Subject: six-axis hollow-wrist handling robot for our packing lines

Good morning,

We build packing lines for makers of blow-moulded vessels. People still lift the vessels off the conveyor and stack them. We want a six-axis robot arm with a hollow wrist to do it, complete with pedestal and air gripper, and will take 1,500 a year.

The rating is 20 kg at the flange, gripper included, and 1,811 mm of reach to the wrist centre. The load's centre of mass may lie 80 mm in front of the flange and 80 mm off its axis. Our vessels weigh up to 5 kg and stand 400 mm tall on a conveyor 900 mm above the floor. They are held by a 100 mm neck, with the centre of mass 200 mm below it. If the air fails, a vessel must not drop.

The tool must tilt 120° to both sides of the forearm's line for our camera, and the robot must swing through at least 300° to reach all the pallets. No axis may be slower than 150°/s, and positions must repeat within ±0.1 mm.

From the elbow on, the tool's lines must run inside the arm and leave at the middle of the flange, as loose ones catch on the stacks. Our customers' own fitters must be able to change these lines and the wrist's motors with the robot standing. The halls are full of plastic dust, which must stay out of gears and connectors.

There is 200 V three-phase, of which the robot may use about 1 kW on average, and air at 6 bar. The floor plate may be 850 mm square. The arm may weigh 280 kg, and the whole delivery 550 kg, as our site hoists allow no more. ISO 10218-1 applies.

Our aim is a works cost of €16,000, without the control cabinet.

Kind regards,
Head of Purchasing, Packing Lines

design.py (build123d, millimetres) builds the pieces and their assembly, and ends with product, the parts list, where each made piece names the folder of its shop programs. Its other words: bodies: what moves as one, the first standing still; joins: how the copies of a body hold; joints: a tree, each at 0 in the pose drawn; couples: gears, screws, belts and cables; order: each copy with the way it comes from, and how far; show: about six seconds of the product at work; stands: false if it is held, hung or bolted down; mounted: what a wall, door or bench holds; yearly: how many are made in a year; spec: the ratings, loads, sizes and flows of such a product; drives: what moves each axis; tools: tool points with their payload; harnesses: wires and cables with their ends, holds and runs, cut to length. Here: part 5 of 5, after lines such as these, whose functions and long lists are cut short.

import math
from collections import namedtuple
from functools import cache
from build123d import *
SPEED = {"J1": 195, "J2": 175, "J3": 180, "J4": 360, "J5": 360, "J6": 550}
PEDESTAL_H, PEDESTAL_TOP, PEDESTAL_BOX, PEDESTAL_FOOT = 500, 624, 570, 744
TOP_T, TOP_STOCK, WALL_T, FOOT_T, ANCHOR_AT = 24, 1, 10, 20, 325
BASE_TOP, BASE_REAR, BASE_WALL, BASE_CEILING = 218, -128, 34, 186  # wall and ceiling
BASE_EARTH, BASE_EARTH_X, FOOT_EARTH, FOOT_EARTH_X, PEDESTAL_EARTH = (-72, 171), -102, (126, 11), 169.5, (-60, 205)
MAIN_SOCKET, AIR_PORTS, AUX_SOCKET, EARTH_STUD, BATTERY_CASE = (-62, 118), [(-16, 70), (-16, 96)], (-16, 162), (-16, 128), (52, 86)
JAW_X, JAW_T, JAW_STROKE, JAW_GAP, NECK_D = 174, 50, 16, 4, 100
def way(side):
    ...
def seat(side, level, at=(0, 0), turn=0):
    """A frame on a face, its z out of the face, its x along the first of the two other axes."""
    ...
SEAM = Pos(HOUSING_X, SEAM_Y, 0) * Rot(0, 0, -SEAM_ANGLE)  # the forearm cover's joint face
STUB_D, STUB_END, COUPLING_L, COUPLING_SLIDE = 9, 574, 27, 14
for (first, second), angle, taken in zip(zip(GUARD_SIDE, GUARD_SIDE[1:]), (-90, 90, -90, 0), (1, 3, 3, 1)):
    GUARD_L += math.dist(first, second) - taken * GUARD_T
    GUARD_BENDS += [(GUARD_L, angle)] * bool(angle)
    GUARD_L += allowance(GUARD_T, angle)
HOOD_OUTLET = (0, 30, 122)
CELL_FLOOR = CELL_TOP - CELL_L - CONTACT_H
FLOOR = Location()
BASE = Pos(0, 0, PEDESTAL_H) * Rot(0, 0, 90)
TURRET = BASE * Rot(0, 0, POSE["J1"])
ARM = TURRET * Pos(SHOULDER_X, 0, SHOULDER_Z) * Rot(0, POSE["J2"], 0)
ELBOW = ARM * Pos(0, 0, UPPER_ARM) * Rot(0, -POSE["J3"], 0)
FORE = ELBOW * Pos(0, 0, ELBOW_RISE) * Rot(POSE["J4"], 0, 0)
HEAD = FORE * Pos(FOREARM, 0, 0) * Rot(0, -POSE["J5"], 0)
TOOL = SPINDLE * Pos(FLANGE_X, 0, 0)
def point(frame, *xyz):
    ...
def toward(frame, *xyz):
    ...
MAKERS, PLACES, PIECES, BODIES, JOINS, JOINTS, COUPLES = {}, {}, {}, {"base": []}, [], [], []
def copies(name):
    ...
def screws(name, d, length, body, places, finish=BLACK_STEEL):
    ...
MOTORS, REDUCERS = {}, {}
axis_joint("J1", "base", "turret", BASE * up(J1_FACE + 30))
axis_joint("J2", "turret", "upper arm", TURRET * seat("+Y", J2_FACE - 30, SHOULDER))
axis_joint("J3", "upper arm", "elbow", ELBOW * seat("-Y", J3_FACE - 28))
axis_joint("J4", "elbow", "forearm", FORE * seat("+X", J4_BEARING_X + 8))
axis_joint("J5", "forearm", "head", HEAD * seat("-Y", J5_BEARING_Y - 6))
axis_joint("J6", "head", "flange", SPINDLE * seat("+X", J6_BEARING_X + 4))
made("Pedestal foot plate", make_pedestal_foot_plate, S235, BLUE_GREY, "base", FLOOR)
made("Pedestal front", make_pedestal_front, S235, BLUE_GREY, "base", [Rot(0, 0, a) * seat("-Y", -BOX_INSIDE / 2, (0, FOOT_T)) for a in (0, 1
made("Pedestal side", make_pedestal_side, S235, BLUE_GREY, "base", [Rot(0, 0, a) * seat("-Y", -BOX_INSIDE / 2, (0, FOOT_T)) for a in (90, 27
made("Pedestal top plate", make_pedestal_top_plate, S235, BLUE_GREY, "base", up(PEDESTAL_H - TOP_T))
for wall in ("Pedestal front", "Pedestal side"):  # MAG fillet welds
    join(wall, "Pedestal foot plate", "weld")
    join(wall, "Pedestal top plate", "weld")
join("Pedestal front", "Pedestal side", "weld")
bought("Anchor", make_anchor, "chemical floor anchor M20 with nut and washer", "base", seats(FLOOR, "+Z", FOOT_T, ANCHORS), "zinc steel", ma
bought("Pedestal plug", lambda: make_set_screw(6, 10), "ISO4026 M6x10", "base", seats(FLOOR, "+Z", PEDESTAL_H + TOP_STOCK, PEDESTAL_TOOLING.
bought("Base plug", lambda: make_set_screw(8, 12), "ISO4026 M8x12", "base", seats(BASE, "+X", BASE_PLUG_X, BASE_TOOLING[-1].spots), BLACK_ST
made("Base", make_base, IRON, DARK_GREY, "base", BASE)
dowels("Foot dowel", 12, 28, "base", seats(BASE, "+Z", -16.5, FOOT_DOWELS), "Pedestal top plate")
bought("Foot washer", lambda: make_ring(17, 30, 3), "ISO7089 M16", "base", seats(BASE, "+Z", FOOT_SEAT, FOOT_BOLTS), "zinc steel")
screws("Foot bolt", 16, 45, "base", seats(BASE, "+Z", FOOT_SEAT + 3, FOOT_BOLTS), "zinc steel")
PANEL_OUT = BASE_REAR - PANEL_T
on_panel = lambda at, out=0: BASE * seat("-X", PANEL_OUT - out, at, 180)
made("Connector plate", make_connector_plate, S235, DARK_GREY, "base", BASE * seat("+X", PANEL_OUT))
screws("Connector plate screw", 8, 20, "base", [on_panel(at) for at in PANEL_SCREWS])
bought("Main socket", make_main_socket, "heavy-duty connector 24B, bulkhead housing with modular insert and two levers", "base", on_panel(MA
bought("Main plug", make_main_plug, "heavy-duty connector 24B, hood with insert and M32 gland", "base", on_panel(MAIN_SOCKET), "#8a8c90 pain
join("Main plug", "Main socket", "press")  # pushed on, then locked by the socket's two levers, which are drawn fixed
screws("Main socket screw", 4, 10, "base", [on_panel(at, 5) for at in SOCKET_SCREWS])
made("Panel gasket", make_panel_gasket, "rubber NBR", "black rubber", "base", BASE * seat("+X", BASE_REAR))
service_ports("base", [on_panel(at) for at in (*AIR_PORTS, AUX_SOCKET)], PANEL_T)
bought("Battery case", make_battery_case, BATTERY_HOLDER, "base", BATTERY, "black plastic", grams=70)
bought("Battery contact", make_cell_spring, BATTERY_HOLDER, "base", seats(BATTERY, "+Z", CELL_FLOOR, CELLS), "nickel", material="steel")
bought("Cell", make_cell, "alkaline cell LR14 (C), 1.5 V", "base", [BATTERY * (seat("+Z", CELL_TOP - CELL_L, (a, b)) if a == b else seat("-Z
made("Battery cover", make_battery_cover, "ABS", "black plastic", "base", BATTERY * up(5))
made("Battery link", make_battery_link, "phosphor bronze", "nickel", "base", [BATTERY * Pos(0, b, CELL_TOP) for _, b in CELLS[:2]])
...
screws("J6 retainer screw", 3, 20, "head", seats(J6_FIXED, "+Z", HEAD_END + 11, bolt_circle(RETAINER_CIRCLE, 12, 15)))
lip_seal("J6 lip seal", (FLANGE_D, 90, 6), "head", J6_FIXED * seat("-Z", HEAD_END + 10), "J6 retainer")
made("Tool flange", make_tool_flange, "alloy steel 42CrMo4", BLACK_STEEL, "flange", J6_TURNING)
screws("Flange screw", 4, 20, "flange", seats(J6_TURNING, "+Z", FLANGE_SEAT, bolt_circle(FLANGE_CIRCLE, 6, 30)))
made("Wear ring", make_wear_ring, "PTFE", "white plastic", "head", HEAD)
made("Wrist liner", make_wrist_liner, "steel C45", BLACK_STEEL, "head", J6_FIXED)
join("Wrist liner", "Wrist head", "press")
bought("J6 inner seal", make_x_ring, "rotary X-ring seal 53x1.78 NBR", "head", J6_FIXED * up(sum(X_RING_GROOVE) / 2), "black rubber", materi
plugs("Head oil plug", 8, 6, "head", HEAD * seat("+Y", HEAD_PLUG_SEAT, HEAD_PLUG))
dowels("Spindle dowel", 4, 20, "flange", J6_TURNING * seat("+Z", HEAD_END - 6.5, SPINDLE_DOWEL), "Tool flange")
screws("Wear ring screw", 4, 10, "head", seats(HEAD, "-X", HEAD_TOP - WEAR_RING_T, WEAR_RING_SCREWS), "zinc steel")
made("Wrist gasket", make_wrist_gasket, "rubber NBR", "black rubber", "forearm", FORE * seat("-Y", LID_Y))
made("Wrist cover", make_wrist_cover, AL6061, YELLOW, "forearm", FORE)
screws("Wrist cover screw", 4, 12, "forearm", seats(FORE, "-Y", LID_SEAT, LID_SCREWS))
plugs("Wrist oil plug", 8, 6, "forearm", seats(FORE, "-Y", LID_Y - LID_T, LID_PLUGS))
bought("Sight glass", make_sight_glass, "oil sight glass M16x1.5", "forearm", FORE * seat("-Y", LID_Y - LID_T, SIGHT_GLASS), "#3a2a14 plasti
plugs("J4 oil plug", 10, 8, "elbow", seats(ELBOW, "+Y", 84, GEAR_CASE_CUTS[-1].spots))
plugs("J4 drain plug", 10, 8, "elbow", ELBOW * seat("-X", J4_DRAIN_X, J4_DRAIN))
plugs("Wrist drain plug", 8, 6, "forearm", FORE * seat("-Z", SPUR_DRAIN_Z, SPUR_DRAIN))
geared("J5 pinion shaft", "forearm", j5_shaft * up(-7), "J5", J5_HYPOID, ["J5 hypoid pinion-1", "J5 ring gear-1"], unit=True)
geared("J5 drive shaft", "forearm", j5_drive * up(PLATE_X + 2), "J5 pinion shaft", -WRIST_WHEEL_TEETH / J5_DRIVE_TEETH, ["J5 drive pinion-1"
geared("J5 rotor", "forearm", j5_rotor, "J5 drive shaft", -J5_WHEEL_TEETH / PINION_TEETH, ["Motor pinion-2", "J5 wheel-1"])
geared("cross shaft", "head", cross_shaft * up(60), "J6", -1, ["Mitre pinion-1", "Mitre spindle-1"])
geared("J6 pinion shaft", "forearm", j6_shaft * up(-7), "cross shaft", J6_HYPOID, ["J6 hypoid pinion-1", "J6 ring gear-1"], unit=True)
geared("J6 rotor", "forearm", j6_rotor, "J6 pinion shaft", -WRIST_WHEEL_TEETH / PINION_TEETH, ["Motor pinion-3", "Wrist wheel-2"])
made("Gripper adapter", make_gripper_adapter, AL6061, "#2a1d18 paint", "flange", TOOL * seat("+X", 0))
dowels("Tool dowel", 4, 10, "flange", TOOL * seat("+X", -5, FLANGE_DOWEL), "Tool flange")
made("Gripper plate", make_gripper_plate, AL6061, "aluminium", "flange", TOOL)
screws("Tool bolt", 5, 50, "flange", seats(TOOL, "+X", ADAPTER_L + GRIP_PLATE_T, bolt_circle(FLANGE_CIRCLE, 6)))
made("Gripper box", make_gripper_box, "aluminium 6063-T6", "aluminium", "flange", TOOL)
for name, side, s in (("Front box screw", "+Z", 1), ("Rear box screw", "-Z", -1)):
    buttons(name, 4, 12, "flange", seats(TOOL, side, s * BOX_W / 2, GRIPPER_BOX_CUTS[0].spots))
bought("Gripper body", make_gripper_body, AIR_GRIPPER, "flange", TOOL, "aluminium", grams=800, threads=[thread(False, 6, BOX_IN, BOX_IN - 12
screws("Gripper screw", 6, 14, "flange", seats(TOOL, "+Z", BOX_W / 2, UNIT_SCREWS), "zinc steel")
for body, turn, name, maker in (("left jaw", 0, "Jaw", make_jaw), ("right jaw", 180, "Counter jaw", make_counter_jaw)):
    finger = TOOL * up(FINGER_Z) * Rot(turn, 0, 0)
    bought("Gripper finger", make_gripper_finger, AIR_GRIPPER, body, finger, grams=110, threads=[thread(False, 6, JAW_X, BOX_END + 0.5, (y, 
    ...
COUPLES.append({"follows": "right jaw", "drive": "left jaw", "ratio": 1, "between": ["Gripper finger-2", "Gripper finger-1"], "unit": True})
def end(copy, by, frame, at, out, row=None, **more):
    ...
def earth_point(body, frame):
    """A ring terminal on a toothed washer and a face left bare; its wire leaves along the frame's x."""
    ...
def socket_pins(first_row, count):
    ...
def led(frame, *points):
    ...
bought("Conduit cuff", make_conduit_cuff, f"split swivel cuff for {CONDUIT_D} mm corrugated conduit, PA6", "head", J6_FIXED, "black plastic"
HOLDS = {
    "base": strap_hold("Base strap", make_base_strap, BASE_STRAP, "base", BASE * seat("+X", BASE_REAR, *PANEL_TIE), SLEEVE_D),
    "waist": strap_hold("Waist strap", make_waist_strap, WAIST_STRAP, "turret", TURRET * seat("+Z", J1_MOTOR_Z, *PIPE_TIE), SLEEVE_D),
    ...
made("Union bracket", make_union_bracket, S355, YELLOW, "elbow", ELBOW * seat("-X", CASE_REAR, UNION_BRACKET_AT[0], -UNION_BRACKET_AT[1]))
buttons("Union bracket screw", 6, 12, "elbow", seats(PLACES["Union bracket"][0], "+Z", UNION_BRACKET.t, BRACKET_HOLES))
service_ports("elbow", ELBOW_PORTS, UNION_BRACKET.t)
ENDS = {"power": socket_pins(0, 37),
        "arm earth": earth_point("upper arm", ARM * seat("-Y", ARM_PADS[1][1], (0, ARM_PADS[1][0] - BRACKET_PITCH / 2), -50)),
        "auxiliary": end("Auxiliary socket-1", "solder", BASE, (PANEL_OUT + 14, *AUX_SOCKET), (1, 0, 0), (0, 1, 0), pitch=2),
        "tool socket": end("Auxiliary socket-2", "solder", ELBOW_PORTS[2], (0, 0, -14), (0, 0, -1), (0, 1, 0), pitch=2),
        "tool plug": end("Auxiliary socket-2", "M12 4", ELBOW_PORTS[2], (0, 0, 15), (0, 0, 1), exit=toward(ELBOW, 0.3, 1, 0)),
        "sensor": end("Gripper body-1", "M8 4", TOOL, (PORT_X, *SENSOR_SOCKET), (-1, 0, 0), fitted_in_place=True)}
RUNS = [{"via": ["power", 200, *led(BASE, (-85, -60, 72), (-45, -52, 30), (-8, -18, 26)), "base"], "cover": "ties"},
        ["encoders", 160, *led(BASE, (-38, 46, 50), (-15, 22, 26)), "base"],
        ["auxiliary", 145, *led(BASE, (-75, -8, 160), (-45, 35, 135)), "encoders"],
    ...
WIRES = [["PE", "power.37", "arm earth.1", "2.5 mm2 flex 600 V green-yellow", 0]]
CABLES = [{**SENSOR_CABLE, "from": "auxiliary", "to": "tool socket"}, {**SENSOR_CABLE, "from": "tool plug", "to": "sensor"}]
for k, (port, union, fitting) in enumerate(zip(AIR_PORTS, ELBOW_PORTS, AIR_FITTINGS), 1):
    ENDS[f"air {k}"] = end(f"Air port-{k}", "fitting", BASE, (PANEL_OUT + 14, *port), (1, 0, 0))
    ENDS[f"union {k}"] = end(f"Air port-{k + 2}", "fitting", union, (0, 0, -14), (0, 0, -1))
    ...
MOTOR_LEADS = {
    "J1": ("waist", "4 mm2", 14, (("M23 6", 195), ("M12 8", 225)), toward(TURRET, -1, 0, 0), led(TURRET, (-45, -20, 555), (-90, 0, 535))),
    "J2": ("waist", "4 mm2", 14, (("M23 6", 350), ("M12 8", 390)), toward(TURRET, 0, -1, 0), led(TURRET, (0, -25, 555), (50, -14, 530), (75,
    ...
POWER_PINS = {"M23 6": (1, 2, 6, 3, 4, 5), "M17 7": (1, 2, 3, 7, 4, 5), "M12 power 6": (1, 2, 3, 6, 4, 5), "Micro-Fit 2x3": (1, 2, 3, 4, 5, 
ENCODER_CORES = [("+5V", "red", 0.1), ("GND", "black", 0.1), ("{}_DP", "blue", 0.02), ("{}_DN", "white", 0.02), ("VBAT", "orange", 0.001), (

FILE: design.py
for k, (axis, (start, size, amps, tails, angled, route)) in enumerate(MOTOR_LEADS.items()):
    (stator, _, encoder, _), flange, sockets = MOTORS[axis]
    for name, copy, (plug, length), (mouth, out, _) in zip(("power", "encoder"), (stator, stator if start == "forearm" else encoder), tails, sockets):
        ENDS[f"{axis} {name}"] = end(copy, plug, flange, mouth, out, (0, 0, 1) if start == "forearm" else None, keyed="by a marker sleeve and the lead's length", **({"exit": angled} if angled else {"fitted_in_place": True}))
        RUNS.append({"via": [start, length, *route, f"{axis} {name}"], **({"cover": "braid"} if name == "power" else {})})
    ENDS[f"{axis} board"] = {"board": "Junction board-1", "ref": axis, "keyed": "by a marker sleeve"}
    RUNS.append([f"{axis} board", 115 - 10 * (k // 3), "encoders"])
    leads = [*[(phase, f"{size} flex 600 V {colour}", amps) for phase, colour in zip("UVW", ("red", "white", "black"))], ("PE", f"{size} flex 600 V green-yellow", 0),
             *[(pole, f"0.34 mm2 flex {colour}", 0.8 if amps > 10 else 0.4) for pole, colour in (("BK+", "brown"), ("BK-", "blue"))]]
    WIRES += [[net if net == "PE" else f"{axis}_{net}", f"power.{6 * k + n}", f"{axis} power.{pin}", wire, load] for n, (pin, (net, wire, load)) in enumerate(zip(POWER_PINS[tails[0][0]], leads), 1)]
    CABLES.append({"kind": "3x2x0.08 screened robot cable", "from": f"{axis} board", "to": f"{axis} encoder",
                   "cores": [[net.format(axis), str(pin), str(pin), colour, load] for pin, (net, colour, load) in enumerate(ENCODER_CORES, 1)]})

LINK_NETS = ["+5V", "GND", "+5V", "GND", *[f"{axis}_{line}" for axis in MOTOR_LEADS for line in ("DP", "DN")], "BAT_SENSE", "SCREEN"]
PLUG = on_panel(MAIN_SOCKET)
HARNESSES = [
    {"name": "Arm", "after": "Panel gasket-1", "ends": ENDS, "holds": HOLDS, "runs": RUNS, "wires": WIRES, "cables": CABLES},
    {"name": "Encoder link", "after": "Board screw-1", "ends": {"socket": socket_pins(10, len(LINK_NETS)), "board": {"board": "Junction board-1", "ref": "J7"}},
     "runs": [{"via": ["socket", 120, *led(BASE, (-80, -20, 140)), "board"], "cover": "twisted"}],
     "wires": [[net, f"socket.{pin}", f"board.{pin}", "AWG24 " + ("black", "red", "white", "blue")[pin % 2 + 2 * (pin > 4)], 0.3 if pin < 5 else 0.02] for pin, net in enumerate(LINK_NETS, 1)]},
    {"name": "Battery lead", "after": "Board screw-1", "ends": {"case": end("Battery case-1", "lead", BASE, (PANEL_OUT + 3 - CELL_FLOOR, BATTERY_CASE[0] + 20, BATTERY_CASE[1] + 20), (1, 0, 0), (0, 1, 0), pitch=3), "board": {"board": "Junction board-1", "ref": "J8"}},
     "runs": [["case", 65, "board"]], "wires": [["CELLS", "case.1", "board.1", "AWG24 red", 0.01], ["GND", "case.2", "board.2", "AWG24 black", 0.01]]},
    {"name": "Earth link", "after": "Earth screw-1", "ends": {"socket": socket_pins(8, 1), "plate": end("Earth screw-1", "ring M4", BASE, (BASE_REAR, *EARTH_STUD), (0, -1, -0.4), (1, 0, 0))},
     "runs": [["socket", 70, "plate"]], "wires": [["PE", "socket.1", "plate.1", "4 mm2 flex green-yellow"]]},
    {"name": "Base earth", "after": "Panel gasket-1", "ends": {"socket": socket_pins(14, 1), "lug": earth_point("base", BASE * seat("-X", BASE_EARTH_X, BASE_EARTH))},
     "runs": [["socket", 150, *led(BASE, (-85, -70, 150), (-62, -45, 160), (-85, -25, 171)), "lug"]], "wires": [["PE", "socket.1", "lug.1", "4 mm2 flex green-yellow"]]},
    {"name": "Pedestal earth", "ends": {"foot": earth_point("base", BASE * seat("+X", FOOT_EARTH_X, FOOT_EARTH, 120)), "top": earth_point("base", seat("+Z", PEDESTAL_H + TOP_STOCK, PEDESTAL_EARTH, -110))},
     "runs": [["foot", 100, *led(BASE, (172, 100, 36), (174, 78, 16)), "top"]], "wires": [["PE", "foot.1", "top.1", "4 mm2 flex green-yellow"]]},
    {"name": "Controller cable", "ends": {"robot": {**end("Main socket-1", "heavy-duty", PLUG, HOOD_OUTLET, (0, 0, 1)), "drawn": "Main plug-1"}, "floor duct": {"by": "open", "at": [64, -418, 0], "out": [0, 0, 1]}},
     "runs": [["robot", 722, [76, -345, 535], [80, -372, 250], "floor duct"]], "cables": [{"kind": "hybrid robot connection cable", "d": 24, "from": "robot", "to": "floor duct", "amps": 14}]}]
screws("Earth screw", 4, 6, "base", BASE * seat("+X", BASE_REAR + 1, EARTH_STUD), "zinc steel")

# ======== Order of assembly

def listed(names):
    return [copy for name in ([names] if isinstance(names, str) else names) for copy in copies(name)]


def first(names):
    return {"put": listed(names)}


def put(names, frame, side, travel):
    return {"put": listed(names), "from": toward(frame, *way(side)), "travel": travel}


def fit(name, travel=60, side="+Z"):
    """Screws, nuts, keys and the like come in along their own axis."""
    piece, _, number = copies(name)[0].rpartition("-")
    return put(name, PLACES[piece][int(number) - 1], side, travel)


def sideways(name, frame, lift):
    """Screws round a link come in from the side, and then along their axis."""
    radial = lambda at: toward(frame, *tuple((frame.inverse() * at).position)[:2], 0)
    return [{"put": [copy], "path": [[lift * v for v in toward(at)], [150 * v for v in radial(at)]]} for copy, at in zip(copies(name), PLACES[name])]


def steered(names, frame, *moves):
    """Comes in by several straight moves, which are listed from its place outward."""
    return {"put": listed(names), "path": [[travel * v for v in toward(frame, *way(side))] for side, travel in moves]}


def group(name, *steps):
    return {"group": name, "steps": list(steps)}


def rings(name, number=1):
    return [f"{name} inner ring-{number}", f"{name} outer ring-{number}"]


def mounted_tie(number):
    return fit(f"Tie mount-{number}", 120), fit(f"Tie mount screw-{number}", 120)


def bonded(number):
    return fit(f"Bond washer-{number}"), fit(f"Bond screw-{number}")


def small_motor(axis, number):
    return group(f"{axis} motor", first(MOTORS[axis][0]), fit(f"Small motor O-ring-{number}"), fit(f"Motor pinion-{number}"), fit(f"Pinion set screw-{number}"))


def geared_motor(axis, number):
    return group(f"{axis} motor", first(MOTORS[axis][0]), fit(f"{axis} motor O-ring", 80), fit(f"Motor key-{number}", 20, "+X"), fit(f"Draw nut-{number - 1}"), fit(f"{axis} input gear", 90), fit(f"{axis} draw bolt"))


ORDER = [
    first("Base"), fit("Base plug"), fit("Base grease plug"), *bonded(2),
    # waist
    group("J1 reducer", first(REDUCERS["J1"]), put(J1_CARRIER_RINGS, BASE, "-Z", 30), put("Cable pipe", BASE, "-Z", 150), fit("Pipe washer"), fit("Pipe screw"), fit("Pipe boot"), fit("J1 case O-ring", 80)),
    put("@J1 reducer", BASE, "+Z", 130), fit("J1 carrier bolt", 100),
    group("centre gear", first("Centre gear"), put(rings("Centre bearing"), BASE, "+Z", 30)), put("@centre gear", BASE, "+Z", 100), fit("Centre wave washer"),
    group("turret", first("Turret"), put("Pipe seal", BASE, "-Z", 70), fit("Lifting eye"), fit("Turret grease plug"), fit("Grease outlet plug-1")),
    put("@turret", BASE, "+Z", 100), fit("J1 case bolt", 400), fit("Pipe grommet", 300), put("J1 stop dog", TURRET, "-X", 30), fit("Stop dog bolt"), fit("J1 stop post"), fit("Stop post bolt"),
    fit("Stop"), fit("Stop bolt"), fit("Waist strap", 300), fit("Waist strap screw", 300), *mounted_tie(1),
    group("J1 motor", first(MOTORS["J1"][0]), fit("J1 motor O-ring", 80), fit("Motor key-1", 20, "+X"), fit("J1 pinion"), fit("J1 pinion washer"), fit("J1 pinion nut")), put("@J1 motor", BASE, "+Z", 340), fit("J1 motor bolt", 210),
    # upper arm
    group("J2 reducer", first(REDUCERS["J2"]), fit("J2 case O-ring"), put(J2_CARRIER_RINGS, TURRET, "+Y", 30), fit("J2 dowel")),
    group("J3 reducer", first(REDUCERS["J3"]), fit("J3 case O-ring"), fit("J3 carrier O-ring", 30, "-Z"), fit("J3 dowel")),
    group("upper arm", first("Upper arm"), put("@J2 reducer", ARM, "+Y", 80), fit("J2 case bolt", 70), put("@J3 reducer", ARM, "+Y", 60), fit("J3 case bolt", 70), fit("Arm grease plug"), fit("Arm bracket"), fit("Arm bracket screw"), *mounted_tie(2), *bonded(1)),
    put("@upper arm", TURRET, "-Y", 100), fit("J2 carrier bolt"), geared_motor("J2", 2), put("@J2 motor", TURRET, "+Y", 330), fit("J2 motor bolt", 210),
    # elbow
    small_motor("J4", 1),
    group("J4 pinion", first("J4 hypoid pinion"), fit("Pinion shim-1", 50, "-Z"), fit("Wheel key-1", 20, "+X"), fit("J4 wheel")),
    group("J4 cartridge", first("J4 cartridge"), put(rings("Pinion bearing"), ELBOW, "+Z", 30), fit("J4 retainer"), fit("J4 retainer screw"), fit("Elbow dowel"), put("@J4 pinion", ELBOW, "+Z", 50), fit("Pinion nut-1"),
          put("@J4 motor", ELBOW, "-Z", 50), fit("J4 motor bolt", 120)),
    group("elbow housing", first("Elbow housing"), fit("Cartridge O-ring"), fit("Grease outlet plug-2")),
    group("elbow", first("J4 gear case"), put("Needle bearing-1", ELBOW, "-Z", 100), put("J4 rear seal", ELBOW, "-X", 30), fit("J4 oil plug"), fit("J4 drain plug"), put("@J4 cartridge", ELBOW, "-Z", 130),
          put("@elbow housing", ELBOW, "-Z", 130), fit("Elbow bolt", 200), fit("Elbow cover post"), fit("Elbow post screw"), fit("Elbow bracket"), fit("Elbow bracket screw"), *mounted_tie(3), fit("J4 strap"), fit("J4 strap screw"),
          fit("Stop pin"), fit("Stop sleeve"), fit("Union bracket"), fit("Union bracket screw", 120), put(["Air port-3", "Air port-4", "Auxiliary socket-2"], ELBOW, "+Z", 30), put(copies("Bulkhead nut")[3:], ELBOW, "-Z", 30)),
    put("@elbow", ELBOW, "+Y", 60), fit("J3 carrier bolt"), geared_motor("J3", 3), put("@J3 motor", ELBOW, "+Y", 270), fit("J3 motor bolt", 180),
    # forearm
    group("J4 cap", first("J4 bearing cap"), put("J4 lip seal", FORE, "-X", 30)),

    group("J4 spindle", first("J4 spindle"), put("@J4 cap", FORE, "+X", 40), put(rings("J4 bearing"), FORE, "-X", 100), put("J4 gear shim", FORE, "-X", 90), put("J4 ring gear", FORE, "-X", 90), fit("Forearm bolt O-ring")),
    group("forearm", first("Forearm housing"), put("Lead clamp", FORE, "+X", 240), put("Conduit clamp", FORE, "+X", 130), fit("Conduit clamp screw"), fit("Lead clamp screw", 80), fit("Bay gland", 80), fit("J5 case dowel", 80),
          put("Centring ring-2", FORE, "-X", 20), put("Forearm tube-2", FORE, "-X", 20), fit("Front tube bolt", 180), put("Centring ring-1", FORE, "-X", 20),
          put("Forearm tube-1", FORE, "-X", 20), fit("Rear tube bolt", 180), put("@J4 spindle", FORE, "-X", 20), fit("Forearm bolt", 130)),
    put("@forearm", FORE, "+X", 140), *sideways("J4 cap screw", J4_FIXED, 110),
    # wrist motors
    small_motor("J5", 2), small_motor("J6", 3),
    group("motor plate", first("Wrist motor plate"), fit("Drive seal-2", 30), fit("Wrist dowel")), put("@motor plate", FORE, "+X", 30), fit("Motor plate bolt"),
    group("J5 drive shaft", first("J5 drive shaft"), fit("Coupling key-2", 20, "+X"), put(rings("Drive bearing"), FORE, "+X", 40), fit("J5 drive pinion key", 20, "+X"), fit("J5 drive pinion")),
    put("@J5 drive shaft", FORE, "+X", 150), fit("Keeper washer"), fit("Keeper screw"),
    steered("@J6 motor", FORE, ("-X", 42), ("-Y", 110)), *[steered(bolt, FORE, ("-X", 110), ("-Y", 110)) for bolt in copies("J6 motor bolt")], steered("J5 coupling", FORE, ("-X", 20), ("-Y", 110)),
    group("J5 wheel", first("J5 wheel"), put(rings("Wheel bearing", 1), FORE, "-X", 20), put(rings("Wheel bearing", 2), FORE, "+X", 40)),
    group("J5 lid", first("J5 gear lid"), fit("Drive seal-1", 20, "-Z")),
    group("J5 gear case", first("J5 gear case"), fit("J5 lid dowel"), put("@J5 wheel", FORE, "+X", 30), put("@J5 motor", FORE, "-X", 40), fit("J5 motor bolt", 120), put("@J5 lid", FORE, "+X", 40), fit("J5 lid screw"),
          fit("Coupling key-1", 20, "+X"), fit("J5 grease plug")),
    {**put("@J5 gear case", FORE, "-Y", 110), "aside": {"J5 coupling-1": [COUPLING_SLIDE * v for v in toward(FORE, 1, 0, 0)]}}, fit("J5 case bolt", 100), fit("Coupling clip", 60, "-X"),
    # wrist
    group("cross shaft", first("Mitre pinion"), fit("Mitre shim"), put(rings("Cross bearing", 1), HEAD, "-Y", 60)),
    group("J6 retainer", first("J6 retainer"), put("J6 lip seal", HEAD, "+X", 20)),
    group("J6 spindle", first("Mitre spindle"), put(rings("J6 bearing"), HEAD, "+X", 20), fit("Tool flange"), fit("Spindle dowel"), fit("Flange screw"), fit("Tool dowel")),
    group("wrist liner", first("Wrist liner"), fit("J6 inner seal")),
    group("J5 hub", first("J5 hub"), fit("J5 hub O-ring")),
    group("wrist", first("Wrist body"), put(["Needle bearing-2", "Needle bearing-3"], FORE, "-X", 130), put("J5 lip seal", FORE, "+Y", 50), put(rings("J5 bearing"), FORE, "-Y", 70), fit("J5 clamp ring"), fit("J5 clamp screw"),
          put("@J5 hub", FORE, "+Y", 70), fit("J5 gear shim"), fit("J5 ring gear"), fit("J5 ring gear bolt"), put("@cross shaft", FORE, "+Y", 80), fit("Cross spacer", 80), put(rings("Cross bearing", 2), FORE, "-Y", 60),
          fit("J6 gear shim"), fit("J6 ring gear"), fit("Cross shaft washer"), fit("Cross shaft nut"),
          put(["J5 hypoid pinion", "J6 hypoid pinion"], FORE, "-X", 170), put(["Pinion shim-2", "Pinion shim-3", "Thrust shim"], FORE, "-X", 50),
          put(rings("Wrist pinion bearing", 1), FORE, "-X", 50), put(rings("Wrist pinion bearing", 2), FORE, "-X", 50), put("Wrist retainer", FORE, "-X", 40), fit("Wrist retainer screw"),
          steered(["Wheel key-2", "Wheel key-3"], FORE, ("+Y", 4), ("-X", 40)), put("Wrist wheel", FORE, "-X", 40), put(["Pinion nut-2", "Pinion nut-3"], FORE, "-X", 20),
          put("Wrist head", FORE, "+Y", 50), fit("Hub bolt"), put("@wrist liner", HEAD, "+X", 70), put("@J6 spindle", HEAD, "+X", 70),
          fit("J6 retainer O-ring"), put("@J6 retainer", HEAD, "+X", 40), fit("J6 retainer screw"), fit("Head oil plug"), fit("Wrist drain plug"),
          fit("Wrist gasket"), put("Wrist cover", FORE, "-Y", 30), fit("Wrist cover screw"), fit("Wrist oil plug"), fit("Sight glass")),
    put("@wrist", FORE, "+X", 40), fit("Wrist bolt", 50), fit("Outer wrist bolt", 40),
    steered("Conduit cuff", HEAD, ("-X", 15), ("+Y", 100)), put("Wear ring", HEAD, "-X", 100), fit("Wear ring screw"),
    # gripper
    fit("Gripper adapter"), group("gripper plate", first("Gripper plate"), fit("Gland")), put("@gripper plate", TOOL, "+X", 40), fit("Tool bolt"), put("Gripper box", TOOL, "+X", 30), fit("Front box screw"), fit("Rear box screw"),
    put(["Gripper body", "Gripper finger"], TOOL, "+X", 70), fit("Gripper screw"), put(["Jaw", "Counter jaw"], TOOL, "+X", 20), fit("Jaw washer"), fit("Jaw bolt"), fit("Jaw pad"),
    # connector plate and covers
    group("battery cover", first("Battery cover"), fit("Battery link", 20, "-Z")),
    group("connector plate", first("Connector plate"), fit("Main socket"), fit("Main socket screw"), put(["Air port-1", "Air port-2", "Auxiliary socket-1"], BASE, "-X", 30), put(copies("Bulkhead nut")[:3], BASE, "+X", 30),
          put(["Battery case", "Battery contact"], BASE, "-X", 70), put("Cell", BASE, "-X", 70), put("@battery cover", BASE, "-X", 40),
          fit("Battery cover screw"), fit("Board spacer"), fit("Junction board"), fit("Board screw"), fit("Base strap"), fit("Base strap screw"), fit("Earth screw")),
    put("Panel gasket", BASE, "-X", 60), put("@connector plate", BASE, "-X", 120), fit("Connector plate screw"),
    fit("Short cover post"), fit("Long cover post"), put("Skirt bracket", TURRET, "+Z", 220), fit("Skirt screw-1"), put("Turret cover", TURRET, "+Z", 280), fit("Turret cover screw"), fit("Skirt screw-2"),
    put("Elbow cover", ELBOW, "+Y", 160), fit("Elbow cover screw"), {"put": ["J4 motor guard-1"], "from": toward(ELBOW, 1, 0, -1), "travel": 80}, fit("Guard screw"), fit("Guard top screw"),
    fit("Forearm gasket", 80), put("Forearm cover", FORE * SEAM, "-Y", 70), fit("Forearm cover screw"), fit("Forearm hatch"), fit("Hatch screw"),
    # on site the pedestal is anchored first and the robot lowered onto it by its eyes; here the pedestal comes to the robot
    group("pedestal", first("Pedestal foot plate"), put("Pedestal side", FLOOR, "+Z", 50), put("Pedestal front", FLOOR, "+Z", 500), put("Pedestal top plate", FLOOR, "+Z", 50), fit("Pedestal plug"), fit("Foot dowel")),
    put("@pedestal", FLOOR, "-Z", 50), *sideways("Foot washer", FLOOR, 10), *sideways("Foot bolt", FLOOR, 55), *sideways("Anchor", FLOOR, 40), *bonded(3), *bonded(4), fit("Main plug")]

# ======== Drives: rated and peak torque at the joint are the least of what motor, gearing, bolts and plugs bear.
# J5 (1.2 N m x 83.1 x 0.66) also carries J6's load through the mitre gears: 44 + 22 N m. The speeds hold for each axis alone; the controller shares the J6 motor's between J5 and J6.
TORQUE = {"J1": (980, 2450), "J2": (1100, 2500), "J3": (410, 1030), "J4": (65, 195), "J5": (66, 195), "J6": (30, 90)}
DRIVES = [{"joint": axis, "by": MOTORS[axis][0][:2], "rated": rated, "peak": peak, "speed": SPEED[axis], "brake": True, **({"with": "J5"} if axis == "J6" else {})} for axis, (rated, peak) in TORQUE.items()]
DRIVES.append({"joint": "left jaw", "by": ["Gripper body-1", "Gripper finger-1"], "rated": 400, "peak": 400, "speed": 100})

SHOW = [{"move": {"left jaw": JAW_STROKE - JAW_GAP}, "seconds": 0.3}, {"move": {"left jaw": 0}, "seconds": 0.3},
        {"move": {"J2": 28, "J3": 10, "J5": -18}, "seconds": 1},
        {"move": {"J1": -85, "J4": -45, "J5": 15, "J6": 150}, "seconds": 1.5},
        {"move": {"J2": -6, "J3": 2, "J4": 0, "J5": 8, "J6": 90}, "seconds": 1.2},
        {"move": {"left jaw": JAW_STROKE - JAW_GAP}, "seconds": 0.3},
        {"move": {"J1": -40, "J2": 28, "J3": 10, "J5": -18, "J6": 40}, "seconds": 1},
        {"move": {"J1": 0, "J2": 0, "J3": 0, "J5": 0, "J6": 0, "left jaw": 0}, "seconds": 1}]


if __name__ == "__main__":
    shape = {name: maker() for name, maker in MAKERS.items()}
    assembly = Compound(children=[
        PLACES["Pedestal foot plate"][0] * shape["Pedestal foot plate"],  # Pedestal foot plate-1
        *[at * shape["Pedestal front"] for at in PLACES["Pedestal front"]],  # Pedestal front
        *[at * shape["Pedestal side"] for at in PLACES["Pedestal side"]],  # Pedestal side
        PLACES["Pedestal top plate"][0] * shape["Pedestal top plate"],  # Pedestal top plate-1
        *[at * shape["Anchor"] for at in PLACES["Anchor"]],  # Anchor
        *[at * shape["Pedestal plug"] for at in PLACES["Pedestal plug"]],  # Pedestal plug
        *[at * shape["Base plug"] for at in PLACES["Base plug"]],  # Base plug
        PLACES["Base"][0] * shape["Base"],  # Base-1
        *[at * shape["Foot dowel"] for at in PLACES["Foot dowel"]],  # Foot dowel
        *[at * shape["Foot washer"] for at in PLACES["Foot washer"]],  # Foot washer
        *[at * shape["Foot bolt"] for at in PLACES["Foot bolt"]],  # Foot bolt
        PLACES["Connector plate"][0] * shape["Connector plate"],  # Connector plate-1
        *[at * shape["Connector plate screw"] for at in PLACES["Connector plate screw"]],  # Connector plate screw
        PLACES["Main socket"][0] * shape["Main socket"],  # Main socket-1
        PLACES["Main plug"][0] * shape["Main plug"],  # Main plug-1
        *[at * shape["Main socket screw"] for at in PLACES["Main socket screw"]],  # Main socket screw
        PLACES["Panel gasket"][0] * shape["Panel gasket"],  # Panel gasket-1
        *[at * shape["Air port"] for at in PLACES["Air port"]],  # Air port
        *[at * shape["Auxiliary socket"] for at in PLACES["Auxiliary socket"]],  # Auxiliary socket
        *[at * shape["Bulkhead nut"] for at in PLACES["Bulkhead nut"]],  # Bulkhead nut
        PLACES["Battery case"][0] * shape["Battery case"],  # Battery case-1
        *[at * shape["Battery contact"] for at in PLACES["Battery contact"]],  # Battery contact
        *[at * shape["Cell"] for at in PLACES["Cell"]],  # Cell
        PLACES["Battery cover"][0] * shape["Battery cover"],  # Battery cover-1
        *[at * shape["Battery link"] for at in PLACES["Battery link"]],  # Battery link
        *[at * shape["Battery cover screw"] for at in PLACES["Battery cover screw"]],  # Battery cover screw
        *[at * shape["Board spacer"] for at in PLACES["Board spacer"]],  # Board spacer
        PLACES["Junction board"][0] * shape["Junction board"],  # Junction board-1
        *[at * shape["Board screw"] for at in PLACES["Board screw"]],  # Board screw
        PLACES["J1 reducer case"][0] * shape["J1 reducer case"],  # J1 reducer case-1
        PLACES["J1 reducer carrier"][0] * shape["J1 reducer carrier"],  # J1 reducer carrier-1
        *[at * shape["J1 main bearing"] for at in PLACES["J1 main bearing"]],  # J1 main bearing
        PLACES["J1 lip seal"][0] * shape["J1 lip seal"],  # J1 lip seal-1
        *[at * shape["J1 crankshaft"] for at in PLACES["J1 crankshaft"]],  # J1 crankshaft
        *[at * shape["J1 cycloid disc"] for at in PLACES["J1 cycloid disc"]],  # J1 cycloid disc
        PLACES["J1 carrier O-ring"][0] * shape["J1 carrier O-ring"],  # J1 carrier O-ring-1
        PLACES["J1 inner O-ring"][0] * shape["J1 inner O-ring"],  # J1 inner O-ring-1
        PLACES["Pipe O-ring"][0] * shape["Pipe O-ring"],  # Pipe O-ring-1
        PLACES["J1 case O-ring"][0] * shape["J1 case O-ring"],  # J1 case O-ring-1
        *[at * shape["J1 carrier bolt"] for at in PLACES["J1 carrier bolt"]],  # J1 carrier bolt
        PLACES["Cable pipe"][0] * shape["Cable pipe"],  # Cable pipe-1
        *[at * shape["Pipe washer"] for at in PLACES["Pipe washer"]],  # Pipe washer
        *[at * shape["Pipe screw"] for at in PLACES["Pipe screw"]],  # Pipe screw
        PLACES["Pipe grommet"][0] * shape["Pipe grommet"],  # Pipe grommet-1
        PLACES["Pipe boot"][0] * shape["Pipe boot"],  # Pipe boot-1
        PLACES["Centre gear"][0] * shape["Centre gear"],  # Centre gear-1
        PLACES["J1 input bearing inner ring"][0] * shape["J1 input bearing inner ring"],  # J1 input bearing inner ring-1
        PLACES["J1 input bearing outer ring"][0] * shape["J1 input bearing outer ring"],  # J1 input bearing outer ring-1
        PLACES["Centre bearing inner ring"][0] * shape["Centre bearing inner ring"],  # Centre bearing inner ring-1

        PLACES["Centre bearing outer ring"][0] * shape["Centre bearing outer ring"],  # Centre bearing outer ring-1
        PLACES["Centre wave washer"][0] * shape["Centre wave washer"],  # Centre wave washer-1
        PLACES["Turret"][0] * shape["Turret"],  # Turret-1
        *[at * shape["J1 case bolt"] for at in PLACES["J1 case bolt"]],  # J1 case bolt
        PLACES["Pipe seal"][0] * shape["Pipe seal"],  # Pipe seal-1
        *[at * shape["Main motor stator"] for at in PLACES["Main motor stator"]],  # Main motor stator
        *[at * shape["Main motor brake"] for at in PLACES["Main motor brake"]],  # Main motor brake
        *[at * shape["Main motor encoder"] for at in PLACES["Main motor encoder"]],  # Main motor encoder
        *[at * shape["Main motor rotor"] for at in PLACES["Main motor rotor"]],  # Main motor rotor
        *[at * shape["J1 motor bolt"] for at in PLACES["J1 motor bolt"]],  # J1 motor bolt
        PLACES["J1 motor O-ring"][0] * shape["J1 motor O-ring"],  # J1 motor O-ring-1
        *[at * shape["Motor key"] for at in PLACES["Motor key"]],  # Motor key
        PLACES["J1 pinion"][0] * shape["J1 pinion"],  # J1 pinion-1
        PLACES["J1 pinion washer"][0] * shape["J1 pinion washer"],  # J1 pinion washer-1
        PLACES["J1 pinion nut"][0] * shape["J1 pinion nut"],  # J1 pinion nut-1
        PLACES["J1 stop dog"][0] * shape["J1 stop dog"],  # J1 stop dog-1
        *[at * shape["Stop dog bolt"] for at in PLACES["Stop dog bolt"]],  # Stop dog bolt
        PLACES["J1 stop post"][0] * shape["J1 stop post"],  # J1 stop post-1
        *[at * shape["Stop post bolt"] for at in PLACES["Stop post bolt"]],  # Stop post bolt
        PLACES["Base grease plug"][0] * shape["Base grease plug"],  # Base grease plug-1
        *[at * shape["Stop"] for at in PLACES["Stop"]],  # Stop
        *[at * shape["Stop bolt"] for at in PLACES["Stop bolt"]],  # Stop bolt
        *[at * shape["Lifting eye"] for at in PLACES["Lifting eye"]],  # Lifting eye
        *[at * shape["Turret grease plug"] for at in PLACES["Turret grease plug"]],  # Turret grease plug
        PLACES["Short cover post"][0] * shape["Short cover post"],  # Short cover post-1
        *[at * shape["Turret cover screw"] for at in PLACES["Turret cover screw"]],  # Turret cover screw
        *[at * shape["Long cover post"] for at in PLACES["Long cover post"]],  # Long cover post
        PLACES["Turret cover"][0] * shape["Turret cover"],  # Turret cover-1
        PLACES["Skirt bracket"][0] * shape["Skirt bracket"],  # Skirt bracket-1
        *[at * shape["Skirt screw"] for at in PLACES["Skirt screw"]],  # Skirt screw
        PLACES["J2 reducer case"][0] * shape["J2 reducer case"],  # J2 reducer case-1
        PLACES["J2 reducer carrier"][0] * shape["J2 reducer carrier"],  # J2 reducer carrier-1
        *[at * shape["J2 main bearing"] for at in PLACES["J2 main bearing"]],  # J2 main bearing
        PLACES["J2 lip seal"][0] * shape["J2 lip seal"],  # J2 lip seal-1
        *[at * shape["J2 crankshaft"] for at in PLACES["J2 crankshaft"]],  # J2 crankshaft
        *[at * shape["J2 cycloid disc"] for at in PLACES["J2 cycloid disc"]],  # J2 cycloid disc
        PLACES["J2 carrier O-ring"][0] * shape["J2 carrier O-ring"],  # J2 carrier O-ring-1
        PLACES["J2 inner O-ring"][0] * shape["J2 inner O-ring"],  # J2 inner O-ring-1
        PLACES["J2 case O-ring"][0] * shape["J2 case O-ring"],  # J2 case O-ring-1
        *[at * shape["J2 case bolt"] for at in PLACES["J2 case bolt"]],  # J2 case bolt
        *[at * shape["J2 carrier bolt"] for at in PLACES["J2 carrier bolt"]],  # J2 carrier bolt
        PLACES["J2 dowel"][0] * shape["J2 dowel"],  # J2 dowel-1
        *[at * shape["J2 motor bolt"] for at in PLACES["J2 motor bolt"]],  # J2 motor bolt
        PLACES["J2 motor O-ring"][0] * shape["J2 motor O-ring"],  # J2 motor O-ring-1
        PLACES["J2 input gear"][0] * shape["J2 input gear"],  # J2 input gear-1
        *[at * shape["Draw nut"] for at in PLACES["Draw nut"]],  # Draw nut
        PLACES["J2 draw bolt"][0] * shape["J2 draw bolt"],  # J2 draw bolt-1
        *[at * shape["Grease outlet plug"] for at in PLACES["Grease outlet plug"]],  # Grease outlet plug
        PLACES["Upper arm"][0] * shape["Upper arm"],  # Upper arm-1
        *[at * shape["Arm grease plug"] for at in PLACES["Arm grease plug"]],  # Arm grease plug
        PLACES["J3 reducer case"][0] * shape["J3 reducer case"],  # J3 reducer case-1
        PLACES["J3 reducer carrier"][0] * shape["J3 reducer carrier"],  # J3 reducer carrier-1
        *[at * shape["J3 main bearing"] for at in PLACES["J3 main bearing"]],  # J3 main bearing
        PLACES["J3 lip seal"][0] * shape["J3 lip seal"],  # J3 lip seal-1
        *[at * shape["J3 crankshaft"] for at in PLACES["J3 crankshaft"]],  # J3 crankshaft
        *[at * shape["J3 cycloid disc"] for at in PLACES["J3 cycloid disc"]],  # J3 cycloid disc
        PLACES["J3 carrier O-ring"][0] * shape["J3 carrier O-ring"],  # J3 carrier O-ring-1
        PLACES["J3 case O-ring"][0] * shape["J3 case O-ring"],  # J3 case O-ring-1
        *[at * shape["J3 case bolt"] for at in PLACES["J3 case bolt"]],  # J3 case bolt
        *[at * shape["J3 carrier bolt"] for at in PLACES["J3 carrier bolt"]],  # J3 carrier bolt
        PLACES["J3 dowel"][0] * shape["J3 dowel"],  # J3 dowel-1
        PLACES["J3 motor stator"][0] * shape["J3 motor stator"],  # J3 motor stator-1
        PLACES["J3 motor brake"][0] * shape["J3 motor brake"],  # J3 motor brake-1
        PLACES["J3 motor encoder"][0] * shape["J3 motor encoder"],  # J3 motor encoder-1
        PLACES["J3 motor rotor"][0] * shape["J3 motor rotor"],  # J3 motor rotor-1
        *[at * shape["J3 motor bolt"] for at in PLACES["J3 motor bolt"]],  # J3 motor bolt
        PLACES["J3 motor O-ring"][0] * shape["J3 motor O-ring"],  # J3 motor O-ring-1
        PLACES["J3 input gear"][0] * shape["J3 input gear"],  # J3 input gear-1
        PLACES["J3 draw bolt"][0] * shape["J3 draw bolt"],  # J3 draw bolt-1
        PLACES["Elbow housing"][0] * shape["Elbow housing"],  # Elbow housing-1
        PLACES["Stop pin"][0] * shape["Stop pin"],  # Stop pin-1
        PLACES["Stop sleeve"][0] * shape["Stop sleeve"],  # Stop sleeve-1
        *[at * shape["Elbow cover post"] for at in PLACES["Elbow cover post"]],  # Elbow cover post
        *[at * shape["Elbow post screw"] for at in PLACES["Elbow post screw"]],  # Elbow post screw
        PLACES["Elbow cover"][0] * shape["Elbow cover"],  # Elbow cover-1
        *[at * shape["Elbow cover screw"] for at in PLACES["Elbow cover screw"]],  # Elbow cover screw
        PLACES["J4 motor guard"][0] * shape["J4 motor guard"],  # J4 motor guard-1
        *[at * shape["Guard screw"] for at in PLACES["Guard screw"]],  # Guard screw
        *[at * shape["Guard top screw"] for at in PLACES["Guard top screw"]],  # Guard top screw
        PLACES["J4 cartridge"][0] * shape["J4 cartridge"],  # J4 cartridge-1
        PLACES["J4 gear case"][0] * shape["J4 gear case"],  # J4 gear case-1
        *[at * shape["Elbow dowel"] for at in PLACES["Elbow dowel"]],  # Elbow dowel
        *[at * shape["Elbow bolt"] for at in PLACES["Elbow bolt"]],  # Elbow bolt
        PLACES["Cartridge O-ring"][0] * shape["Cartridge O-ring"],  # Cartridge O-ring-1
        PLACES["J4 hypoid pinion"][0] * shape["J4 hypoid pinion"],  # J4 hypoid pinion-1
        PLACES["Pinion bearing inner ring"][0] * shape["Pinion bearing inner ring"],  # Pinion bearing inner ring-1
        PLACES["Pinion bearing outer ring"][0] * shape["Pinion bearing outer ring"],  # Pinion bearing outer ring-1
        *[at * shape["Pinion shim"] for at in PLACES["Pinion shim"]],  # Pinion shim
        *[at * shape["Needle bearing"] for at in PLACES["Needle bearing"]],  # Needle bearing
        *[at * shape["Wheel key"] for at in PLACES["Wheel key"]],  # Wheel key
        *[at * shape["Pinion nut"] for at in PLACES["Pinion nut"]],  # Pinion nut
        PLACES["J4 wheel"][0] * shape["J4 wheel"],  # J4 wheel-1
        PLACES["J4 retainer"][0] * shape["J4 retainer"],  # J4 retainer-1
        *[at * shape["J4 retainer screw"] for at in PLACES["J4 retainer screw"]],  # J4 retainer screw
        PLACES["J4 motor stator"][0] * shape["J4 motor stator"],  # J4 motor stator-1
        PLACES["J4 motor brake"][0] * shape["J4 motor brake"],  # J4 motor brake-1
        PLACES["J4 motor encoder"][0] * shape["J4 motor encoder"],  # J4 motor encoder-1
        PLACES["J4 motor rotor"][0] * shape["J4 motor rotor"],  # J4 motor rotor-1
        *[at * shape["J4 motor bolt"] for at in PLACES["J4 motor bolt"]],  # J4 motor bolt
        *[at * shape["Small motor O-ring"] for at in PLACES["Small motor O-ring"]],  # Small motor O-ring
        *[at * shape["Motor pinion"] for at in PLACES["Motor pinion"]],  # Motor pinion
        *[at * shape["Pinion set screw"] for at in PLACES["Pinion set screw"]],  # Pinion set screw
        PLACES["J4 ring gear"][0] * shape["J4 ring gear"],  # J4 ring gear-1
        PLACES["J4 gear shim"][0] * shape["J4 gear shim"],  # J4 gear shim-1
        PLACES["J4 spindle"][0] * shape["J4 spindle"],  # J4 spindle-1
        PLACES["J4 bearing inner ring"][0] * shape["J4 bearing inner ring"],  # J4 bearing inner ring-1
        PLACES["J4 bearing outer ring"][0] * shape["J4 bearing outer ring"],  # J4 bearing outer ring-1
        PLACES["J4 bearing cap"][0] * shape["J4 bearing cap"],  # J4 bearing cap-1
        *[at * shape["J4 cap screw"] for at in PLACES["J4 cap screw"]],  # J4 cap screw
        PLACES["J4 lip seal"][0] * shape["J4 lip seal"],  # J4 lip seal-1
        PLACES["J4 rear seal"][0] * shape["J4 rear seal"],  # J4 rear seal-1
        *[at * shape["Forearm bolt"] for at in PLACES["Forearm bolt"]],  # Forearm bolt
        *[at * shape["Forearm bolt O-ring"] for at in PLACES["Forearm bolt O-ring"]],  # Forearm bolt O-ring
        *[at * shape["Forearm tube"] for at in PLACES["Forearm tube"]],  # Forearm tube
        *[at * shape["Centring ring"] for at in PLACES["Centring ring"]],  # Centring ring
        *[at * shape["Rear tube bolt"] for at in PLACES["Rear tube bolt"]],  # Rear tube bolt
        *[at * shape["Front tube bolt"] for at in PLACES["Front tube bolt"]],  # Front tube bolt
        PLACES["Forearm housing"][0] * shape["Forearm housing"],  # Forearm housing-1
        PLACES["Forearm hatch"][0] * shape["Forearm hatch"],  # Forearm hatch-1
        *[at * shape["Hatch screw"] for at in PLACES["Hatch screw"]],  # Hatch screw
        PLACES["Forearm gasket"][0] * shape["Forearm gasket"],  # Forearm gasket-1
        PLACES["Forearm cover"][0] * shape["Forearm cover"],  # Forearm cover-1
        *[at * shape["Forearm cover screw"] for at in PLACES["Forearm cover screw"]],  # Forearm cover screw
        PLACES["Wrist motor plate"][0] * shape["Wrist motor plate"],  # Wrist motor plate-1
        *[at * shape["Motor plate bolt"] for at in PLACES["Motor plate bolt"]],  # Motor plate bolt
        PLACES["Wrist body"][0] * shape["Wrist body"],  # Wrist body-1
        *[at * shape["Wrist bolt"] for at in PLACES["Wrist bolt"]],  # Wrist bolt
        *[at * shape["Outer wrist bolt"] for at in PLACES["Outer wrist bolt"]],  # Outer wrist bolt
        *[at * shape["Wrist dowel"] for at in PLACES["Wrist dowel"]],  # Wrist dowel
        PLACES["J5 hypoid pinion"][0] * shape["J5 hypoid pinion"],  # J5 hypoid pinion-1
        *[at * shape["Wrist pinion bearing inner ring"] for at in PLACES["Wrist pinion bearing inner ring"]],  # Wrist pinion bearing inner ring
        *[at * shape["Wrist pinion bearing outer ring"] for at in PLACES["Wrist pinion bearing outer ring"]],  # Wrist pinion bearing outer ring
        *[at * shape["Wrist wheel"] for at in PLACES["Wrist wheel"]],  # Wrist wheel
        *[at * shape["Thrust shim"] for at in PLACES["Thrust shim"]],  # Thrust shim
        PLACES["J6 hypoid pinion"][0] * shape["J6 hypoid pinion"],  # J6 hypoid pinion-1
        PLACES["Wrist retainer"][0] * shape["Wrist retainer"],  # Wrist retainer-1
        *[at * shape["Wrist retainer screw"] for at in PLACES["Wrist retainer screw"]],  # Wrist retainer screw
        PLACES["J5 drive shaft"][0] * shape["J5 drive shaft"],  # J5 drive shaft-1
        PLACES["J5 drive pinion"][0] * shape["J5 drive pinion"],  # J5 drive pinion-1
        PLACES["J5 wheel"][0] * shape["J5 wheel"],  # J5 wheel-1
        PLACES["J5 coupling"][0] * shape["J5 coupling"],  # J5 coupling-1
        PLACES["Coupling clip"][0] * shape["Coupling clip"],  # Coupling clip-1
        *[at * shape["Coupling key"] for at in PLACES["Coupling key"]],  # Coupling key
        PLACES["J5 drive pinion key"][0] * shape["J5 drive pinion key"],  # J5 drive pinion key-1
        PLACES["J5 gear case"][0] * shape["J5 gear case"],  # J5 gear case-1
        *[at * shape["J5 case bolt"] for at in PLACES["J5 case bolt"]],  # J5 case bolt
        *[at * shape["J5 case dowel"] for at in PLACES["J5 case dowel"]],  # J5 case dowel
        PLACES["J5 gear lid"][0] * shape["J5 gear lid"],  # J5 gear lid-1
        *[at * shape["J5 lid dowel"] for at in PLACES["J5 lid dowel"]],  # J5 lid dowel
        *[at * shape["J5 lid screw"] for at in PLACES["J5 lid screw"]],  # J5 lid screw
        *[at * shape["J5 grease plug"] for at in PLACES["J5 grease plug"]],  # J5 grease plug
        *[at * shape["Drive seal"] for at in PLACES["Drive seal"]],  # Drive seal
        *[at * shape["Wheel bearing inner ring"] for at in PLACES["Wheel bearing inner ring"]],  # Wheel bearing inner ring
        *[at * shape["Wheel bearing outer ring"] for at in PLACES["Wheel bearing outer ring"]],  # Wheel bearing outer ring
        PLACES["Drive bearing inner ring"][0] * shape["Drive bearing inner ring"],  # Drive bearing inner ring-1
        PLACES["Drive bearing outer ring"][0] * shape["Drive bearing outer ring"],  # Drive bearing outer ring-1
        *[at * shape["Keeper washer"] for at in PLACES["Keeper washer"]],  # Keeper washer
        *[at * shape["Keeper screw"] for at in PLACES["Keeper screw"]],  # Keeper screw
        *[at * shape["Wrist motor stator"] for at in PLACES["Wrist motor stator"]],  # Wrist motor stator
        *[at * shape["Wrist motor brake"] for at in PLACES["Wrist motor brake"]],  # Wrist motor brake
        *[at * shape["Wrist motor encoder"] for at in PLACES["Wrist motor encoder"]],  # Wrist motor encoder
        *[at * shape["Wrist motor rotor"] for at in PLACES["Wrist motor rotor"]],  # Wrist motor rotor
        *[at * shape["J5 motor bolt"] for at in PLACES["J5 motor bolt"]],  # J5 motor bolt
        *[at * shape["J6 motor bolt"] for at in PLACES["J6 motor bolt"]],  # J6 motor bolt
        PLACES["Wrist head"][0] * shape["Wrist head"],  # Wrist head-1
        PLACES["J5 hub"][0] * shape["J5 hub"],  # J5 hub-1
        PLACES["J5 hub O-ring"][0] * shape["J5 hub O-ring"],  # J5 hub O-ring-1
        *[at * shape["Hub bolt"] for at in PLACES["Hub bolt"]],  # Hub bolt
        PLACES["J5 bearing inner ring"][0] * shape["J5 bearing inner ring"],  # J5 bearing inner ring-1
        PLACES["J5 bearing outer ring"][0] * shape["J5 bearing outer ring"],  # J5 bearing outer ring-1
        PLACES["J5 lip seal"][0] * shape["J5 lip seal"],  # J5 lip seal-1
        PLACES["J5 clamp ring"][0] * shape["J5 clamp ring"],  # J5 clamp ring-1
        *[at * shape["J5 clamp screw"] for at in PLACES["J5 clamp screw"]],  # J5 clamp screw

        PLACES["J5 ring gear"][0] * shape["J5 ring gear"],  # J5 ring gear-1
        PLACES["J5 gear shim"][0] * shape["J5 gear shim"],  # J5 gear shim-1
        *[at * shape["J5 ring gear bolt"] for at in PLACES["J5 ring gear bolt"]],  # J5 ring gear bolt
        PLACES["Mitre pinion"][0] * shape["Mitre pinion"],  # Mitre pinion-1
        *[at * shape["Cross bearing inner ring"] for at in PLACES["Cross bearing inner ring"]],  # Cross bearing inner ring
        *[at * shape["Cross bearing outer ring"] for at in PLACES["Cross bearing outer ring"]],  # Cross bearing outer ring
        PLACES["J6 ring gear"][0] * shape["J6 ring gear"],  # J6 ring gear-1
        PLACES["Cross spacer"][0] * shape["Cross spacer"],  # Cross spacer-1
        PLACES["Mitre shim"][0] * shape["Mitre shim"],  # Mitre shim-1
        PLACES["J6 gear shim"][0] * shape["J6 gear shim"],  # J6 gear shim-1
        PLACES["Cross shaft washer"][0] * shape["Cross shaft washer"],  # Cross shaft washer-1
        PLACES["Cross shaft nut"][0] * shape["Cross shaft nut"],  # Cross shaft nut-1
        PLACES["Mitre spindle"][0] * shape["Mitre spindle"],  # Mitre spindle-1
        PLACES["J6 bearing inner ring"][0] * shape["J6 bearing inner ring"],  # J6 bearing inner ring-1
        PLACES["J6 bearing outer ring"][0] * shape["J6 bearing outer ring"],  # J6 bearing outer ring-1
        PLACES["J6 retainer"][0] * shape["J6 retainer"],  # J6 retainer-1
        PLACES["J6 retainer O-ring"][0] * shape["J6 retainer O-ring"],  # J6 retainer O-ring-1
        *[at * shape["J6 retainer screw"] for at in PLACES["J6 retainer screw"]],  # J6 retainer screw
        PLACES["J6 lip seal"][0] * shape["J6 lip seal"],  # J6 lip seal-1
        PLACES["Tool flange"][0] * shape["Tool flange"],  # Tool flange-1
        *[at * shape["Flange screw"] for at in PLACES["Flange screw"]],  # Flange screw
        PLACES["Wear ring"][0] * shape["Wear ring"],  # Wear ring-1
        PLACES["Wrist liner"][0] * shape["Wrist liner"],  # Wrist liner-1
        PLACES["J6 inner seal"][0] * shape["J6 inner seal"],  # J6 inner seal-1
        PLACES["Head oil plug"][0] * shape["Head oil plug"],  # Head oil plug-1
        PLACES["Spindle dowel"][0] * shape["Spindle dowel"],  # Spindle dowel-1
        *[at * shape["Wear ring screw"] for at in PLACES["Wear ring screw"]],  # Wear ring screw
        PLACES["Wrist gasket"][0] * shape["Wrist gasket"],  # Wrist gasket-1
        PLACES["Wrist cover"][0] * shape["Wrist cover"],  # Wrist cover-1
        *[at * shape["Wrist cover screw"] for at in PLACES["Wrist cover screw"]],  # Wrist cover screw
        *[at * shape["Wrist oil plug"] for at in PLACES["Wrist oil plug"]],  # Wrist oil plug
        PLACES["Sight glass"][0] * shape["Sight glass"],  # Sight glass-1
        *[at * shape["J4 oil plug"] for at in PLACES["J4 oil plug"]],  # J4 oil plug
        PLACES["J4 drain plug"][0] * shape["J4 drain plug"],  # J4 drain plug-1
        PLACES["Wrist drain plug"][0] * shape["Wrist drain plug"],  # Wrist drain plug-1
        PLACES["Gripper adapter"][0] * shape["Gripper adapter"],  # Gripper adapter-1
        PLACES["Tool dowel"][0] * shape["Tool dowel"],  # Tool dowel-1
        PLACES["Gripper plate"][0] * shape["Gripper plate"],  # Gripper plate-1
        *[at * shape["Tool bolt"] for at in PLACES["Tool bolt"]],  # Tool bolt
        PLACES["Gripper box"][0] * shape["Gripper box"],  # Gripper box-1
        *[at * shape["Front box screw"] for at in PLACES["Front box screw"]],  # Front box screw
        *[at * shape["Rear box screw"] for at in PLACES["Rear box screw"]],  # Rear box screw
        PLACES["Gripper body"][0] * shape["Gripper body"],  # Gripper body-1
        *[at * shape["Gripper screw"] for at in PLACES["Gripper screw"]],  # Gripper screw
        *[at * shape["Gripper finger"] for at in PLACES["Gripper finger"]],  # Gripper finger
        PLACES["Jaw"][0] * shape["Jaw"],  # Jaw-1
        *[at * shape["Jaw pad"] for at in PLACES["Jaw pad"]],  # Jaw pad
        *[at * shape["Jaw washer"] for at in PLACES["Jaw washer"]],  # Jaw washer
        *[at * shape["Jaw bolt"] for at in PLACES["Jaw bolt"]],  # Jaw bolt
        PLACES["Counter jaw"][0] * shape["Counter jaw"],  # Counter jaw-1
        PLACES["Conduit cuff"][0] * shape["Conduit cuff"],  # Conduit cuff-1
        PLACES["Base strap"][0] * shape["Base strap"],  # Base strap-1
        *[at * shape["Base strap screw"] for at in PLACES["Base strap screw"]],  # Base strap screw
        PLACES["Waist strap"][0] * shape["Waist strap"],  # Waist strap-1
        *[at * shape["Waist strap screw"] for at in PLACES["Waist strap screw"]],  # Waist strap screw
        *[at * shape["Tie mount"] for at in PLACES["Tie mount"]],  # Tie mount
        *[at * shape["Tie mount screw"] for at in PLACES["Tie mount screw"]],  # Tie mount screw
        *[at * shape["Arm bracket"] for at in PLACES["Arm bracket"]],  # Arm bracket
        *[at * shape["Arm bracket screw"] for at in PLACES["Arm bracket screw"]],  # Arm bracket screw
        PLACES["Elbow bracket"][0] * shape["Elbow bracket"],  # Elbow bracket-1
        *[at * shape["Elbow bracket screw"] for at in PLACES["Elbow bracket screw"]],  # Elbow bracket screw
        PLACES["J4 strap"][0] * shape["J4 strap"],  # J4 strap-1
        *[at * shape["J4 strap screw"] for at in PLACES["J4 strap screw"]],  # J4 strap screw
        PLACES["Lead clamp"][0] * shape["Lead clamp"],  # Lead clamp-1
        PLACES["Lead clamp screw"][0] * shape["Lead clamp screw"],  # Lead clamp screw-1
        PLACES["Bay gland"][0] * shape["Bay gland"],  # Bay gland-1
        PLACES["Conduit clamp"][0] * shape["Conduit clamp"],  # Conduit clamp-1
        PLACES["Conduit clamp screw"][0] * shape["Conduit clamp screw"],  # Conduit clamp screw-1
        PLACES["Gland"][0] * shape["Gland"],  # Gland-1
        PLACES["Union bracket"][0] * shape["Union bracket"],  # Union bracket-1
        *[at * shape["Union bracket screw"] for at in PLACES["Union bracket screw"]],  # Union bracket screw
        *[at * shape["Bond washer"] for at in PLACES["Bond washer"]],  # Bond washer
        *[at * shape["Bond screw"] for at in PLACES["Bond screw"]],  # Bond screw
        PLACES["Earth screw"][0] * shape["Earth screw"],  # Earth screw-1
    ])

product = {
    "name": "Six-axis hollow-wrist handling robot",
    "yearly": 1500,
    "pieces": PIECES,
    "bodies": BODIES,
    "joins": JOINS,
    "joints": JOINTS,
    "couples": COUPLES,
    "drives": DRIVES,
    "tools": [{"on": "Tool flange-1", "at": point(TOOL), "payload_kg": 20}],
    "harnesses": HARNESSES,
    "order": ORDER,
    "show": SHOW,
    "stands": False,
    "mounted": ["Pedestal foot plate-1", *copies("Anchor")],
    "spec": {"grams": 250000 + 232000 + 3500, "volts": 200, "watts": 1000},
}
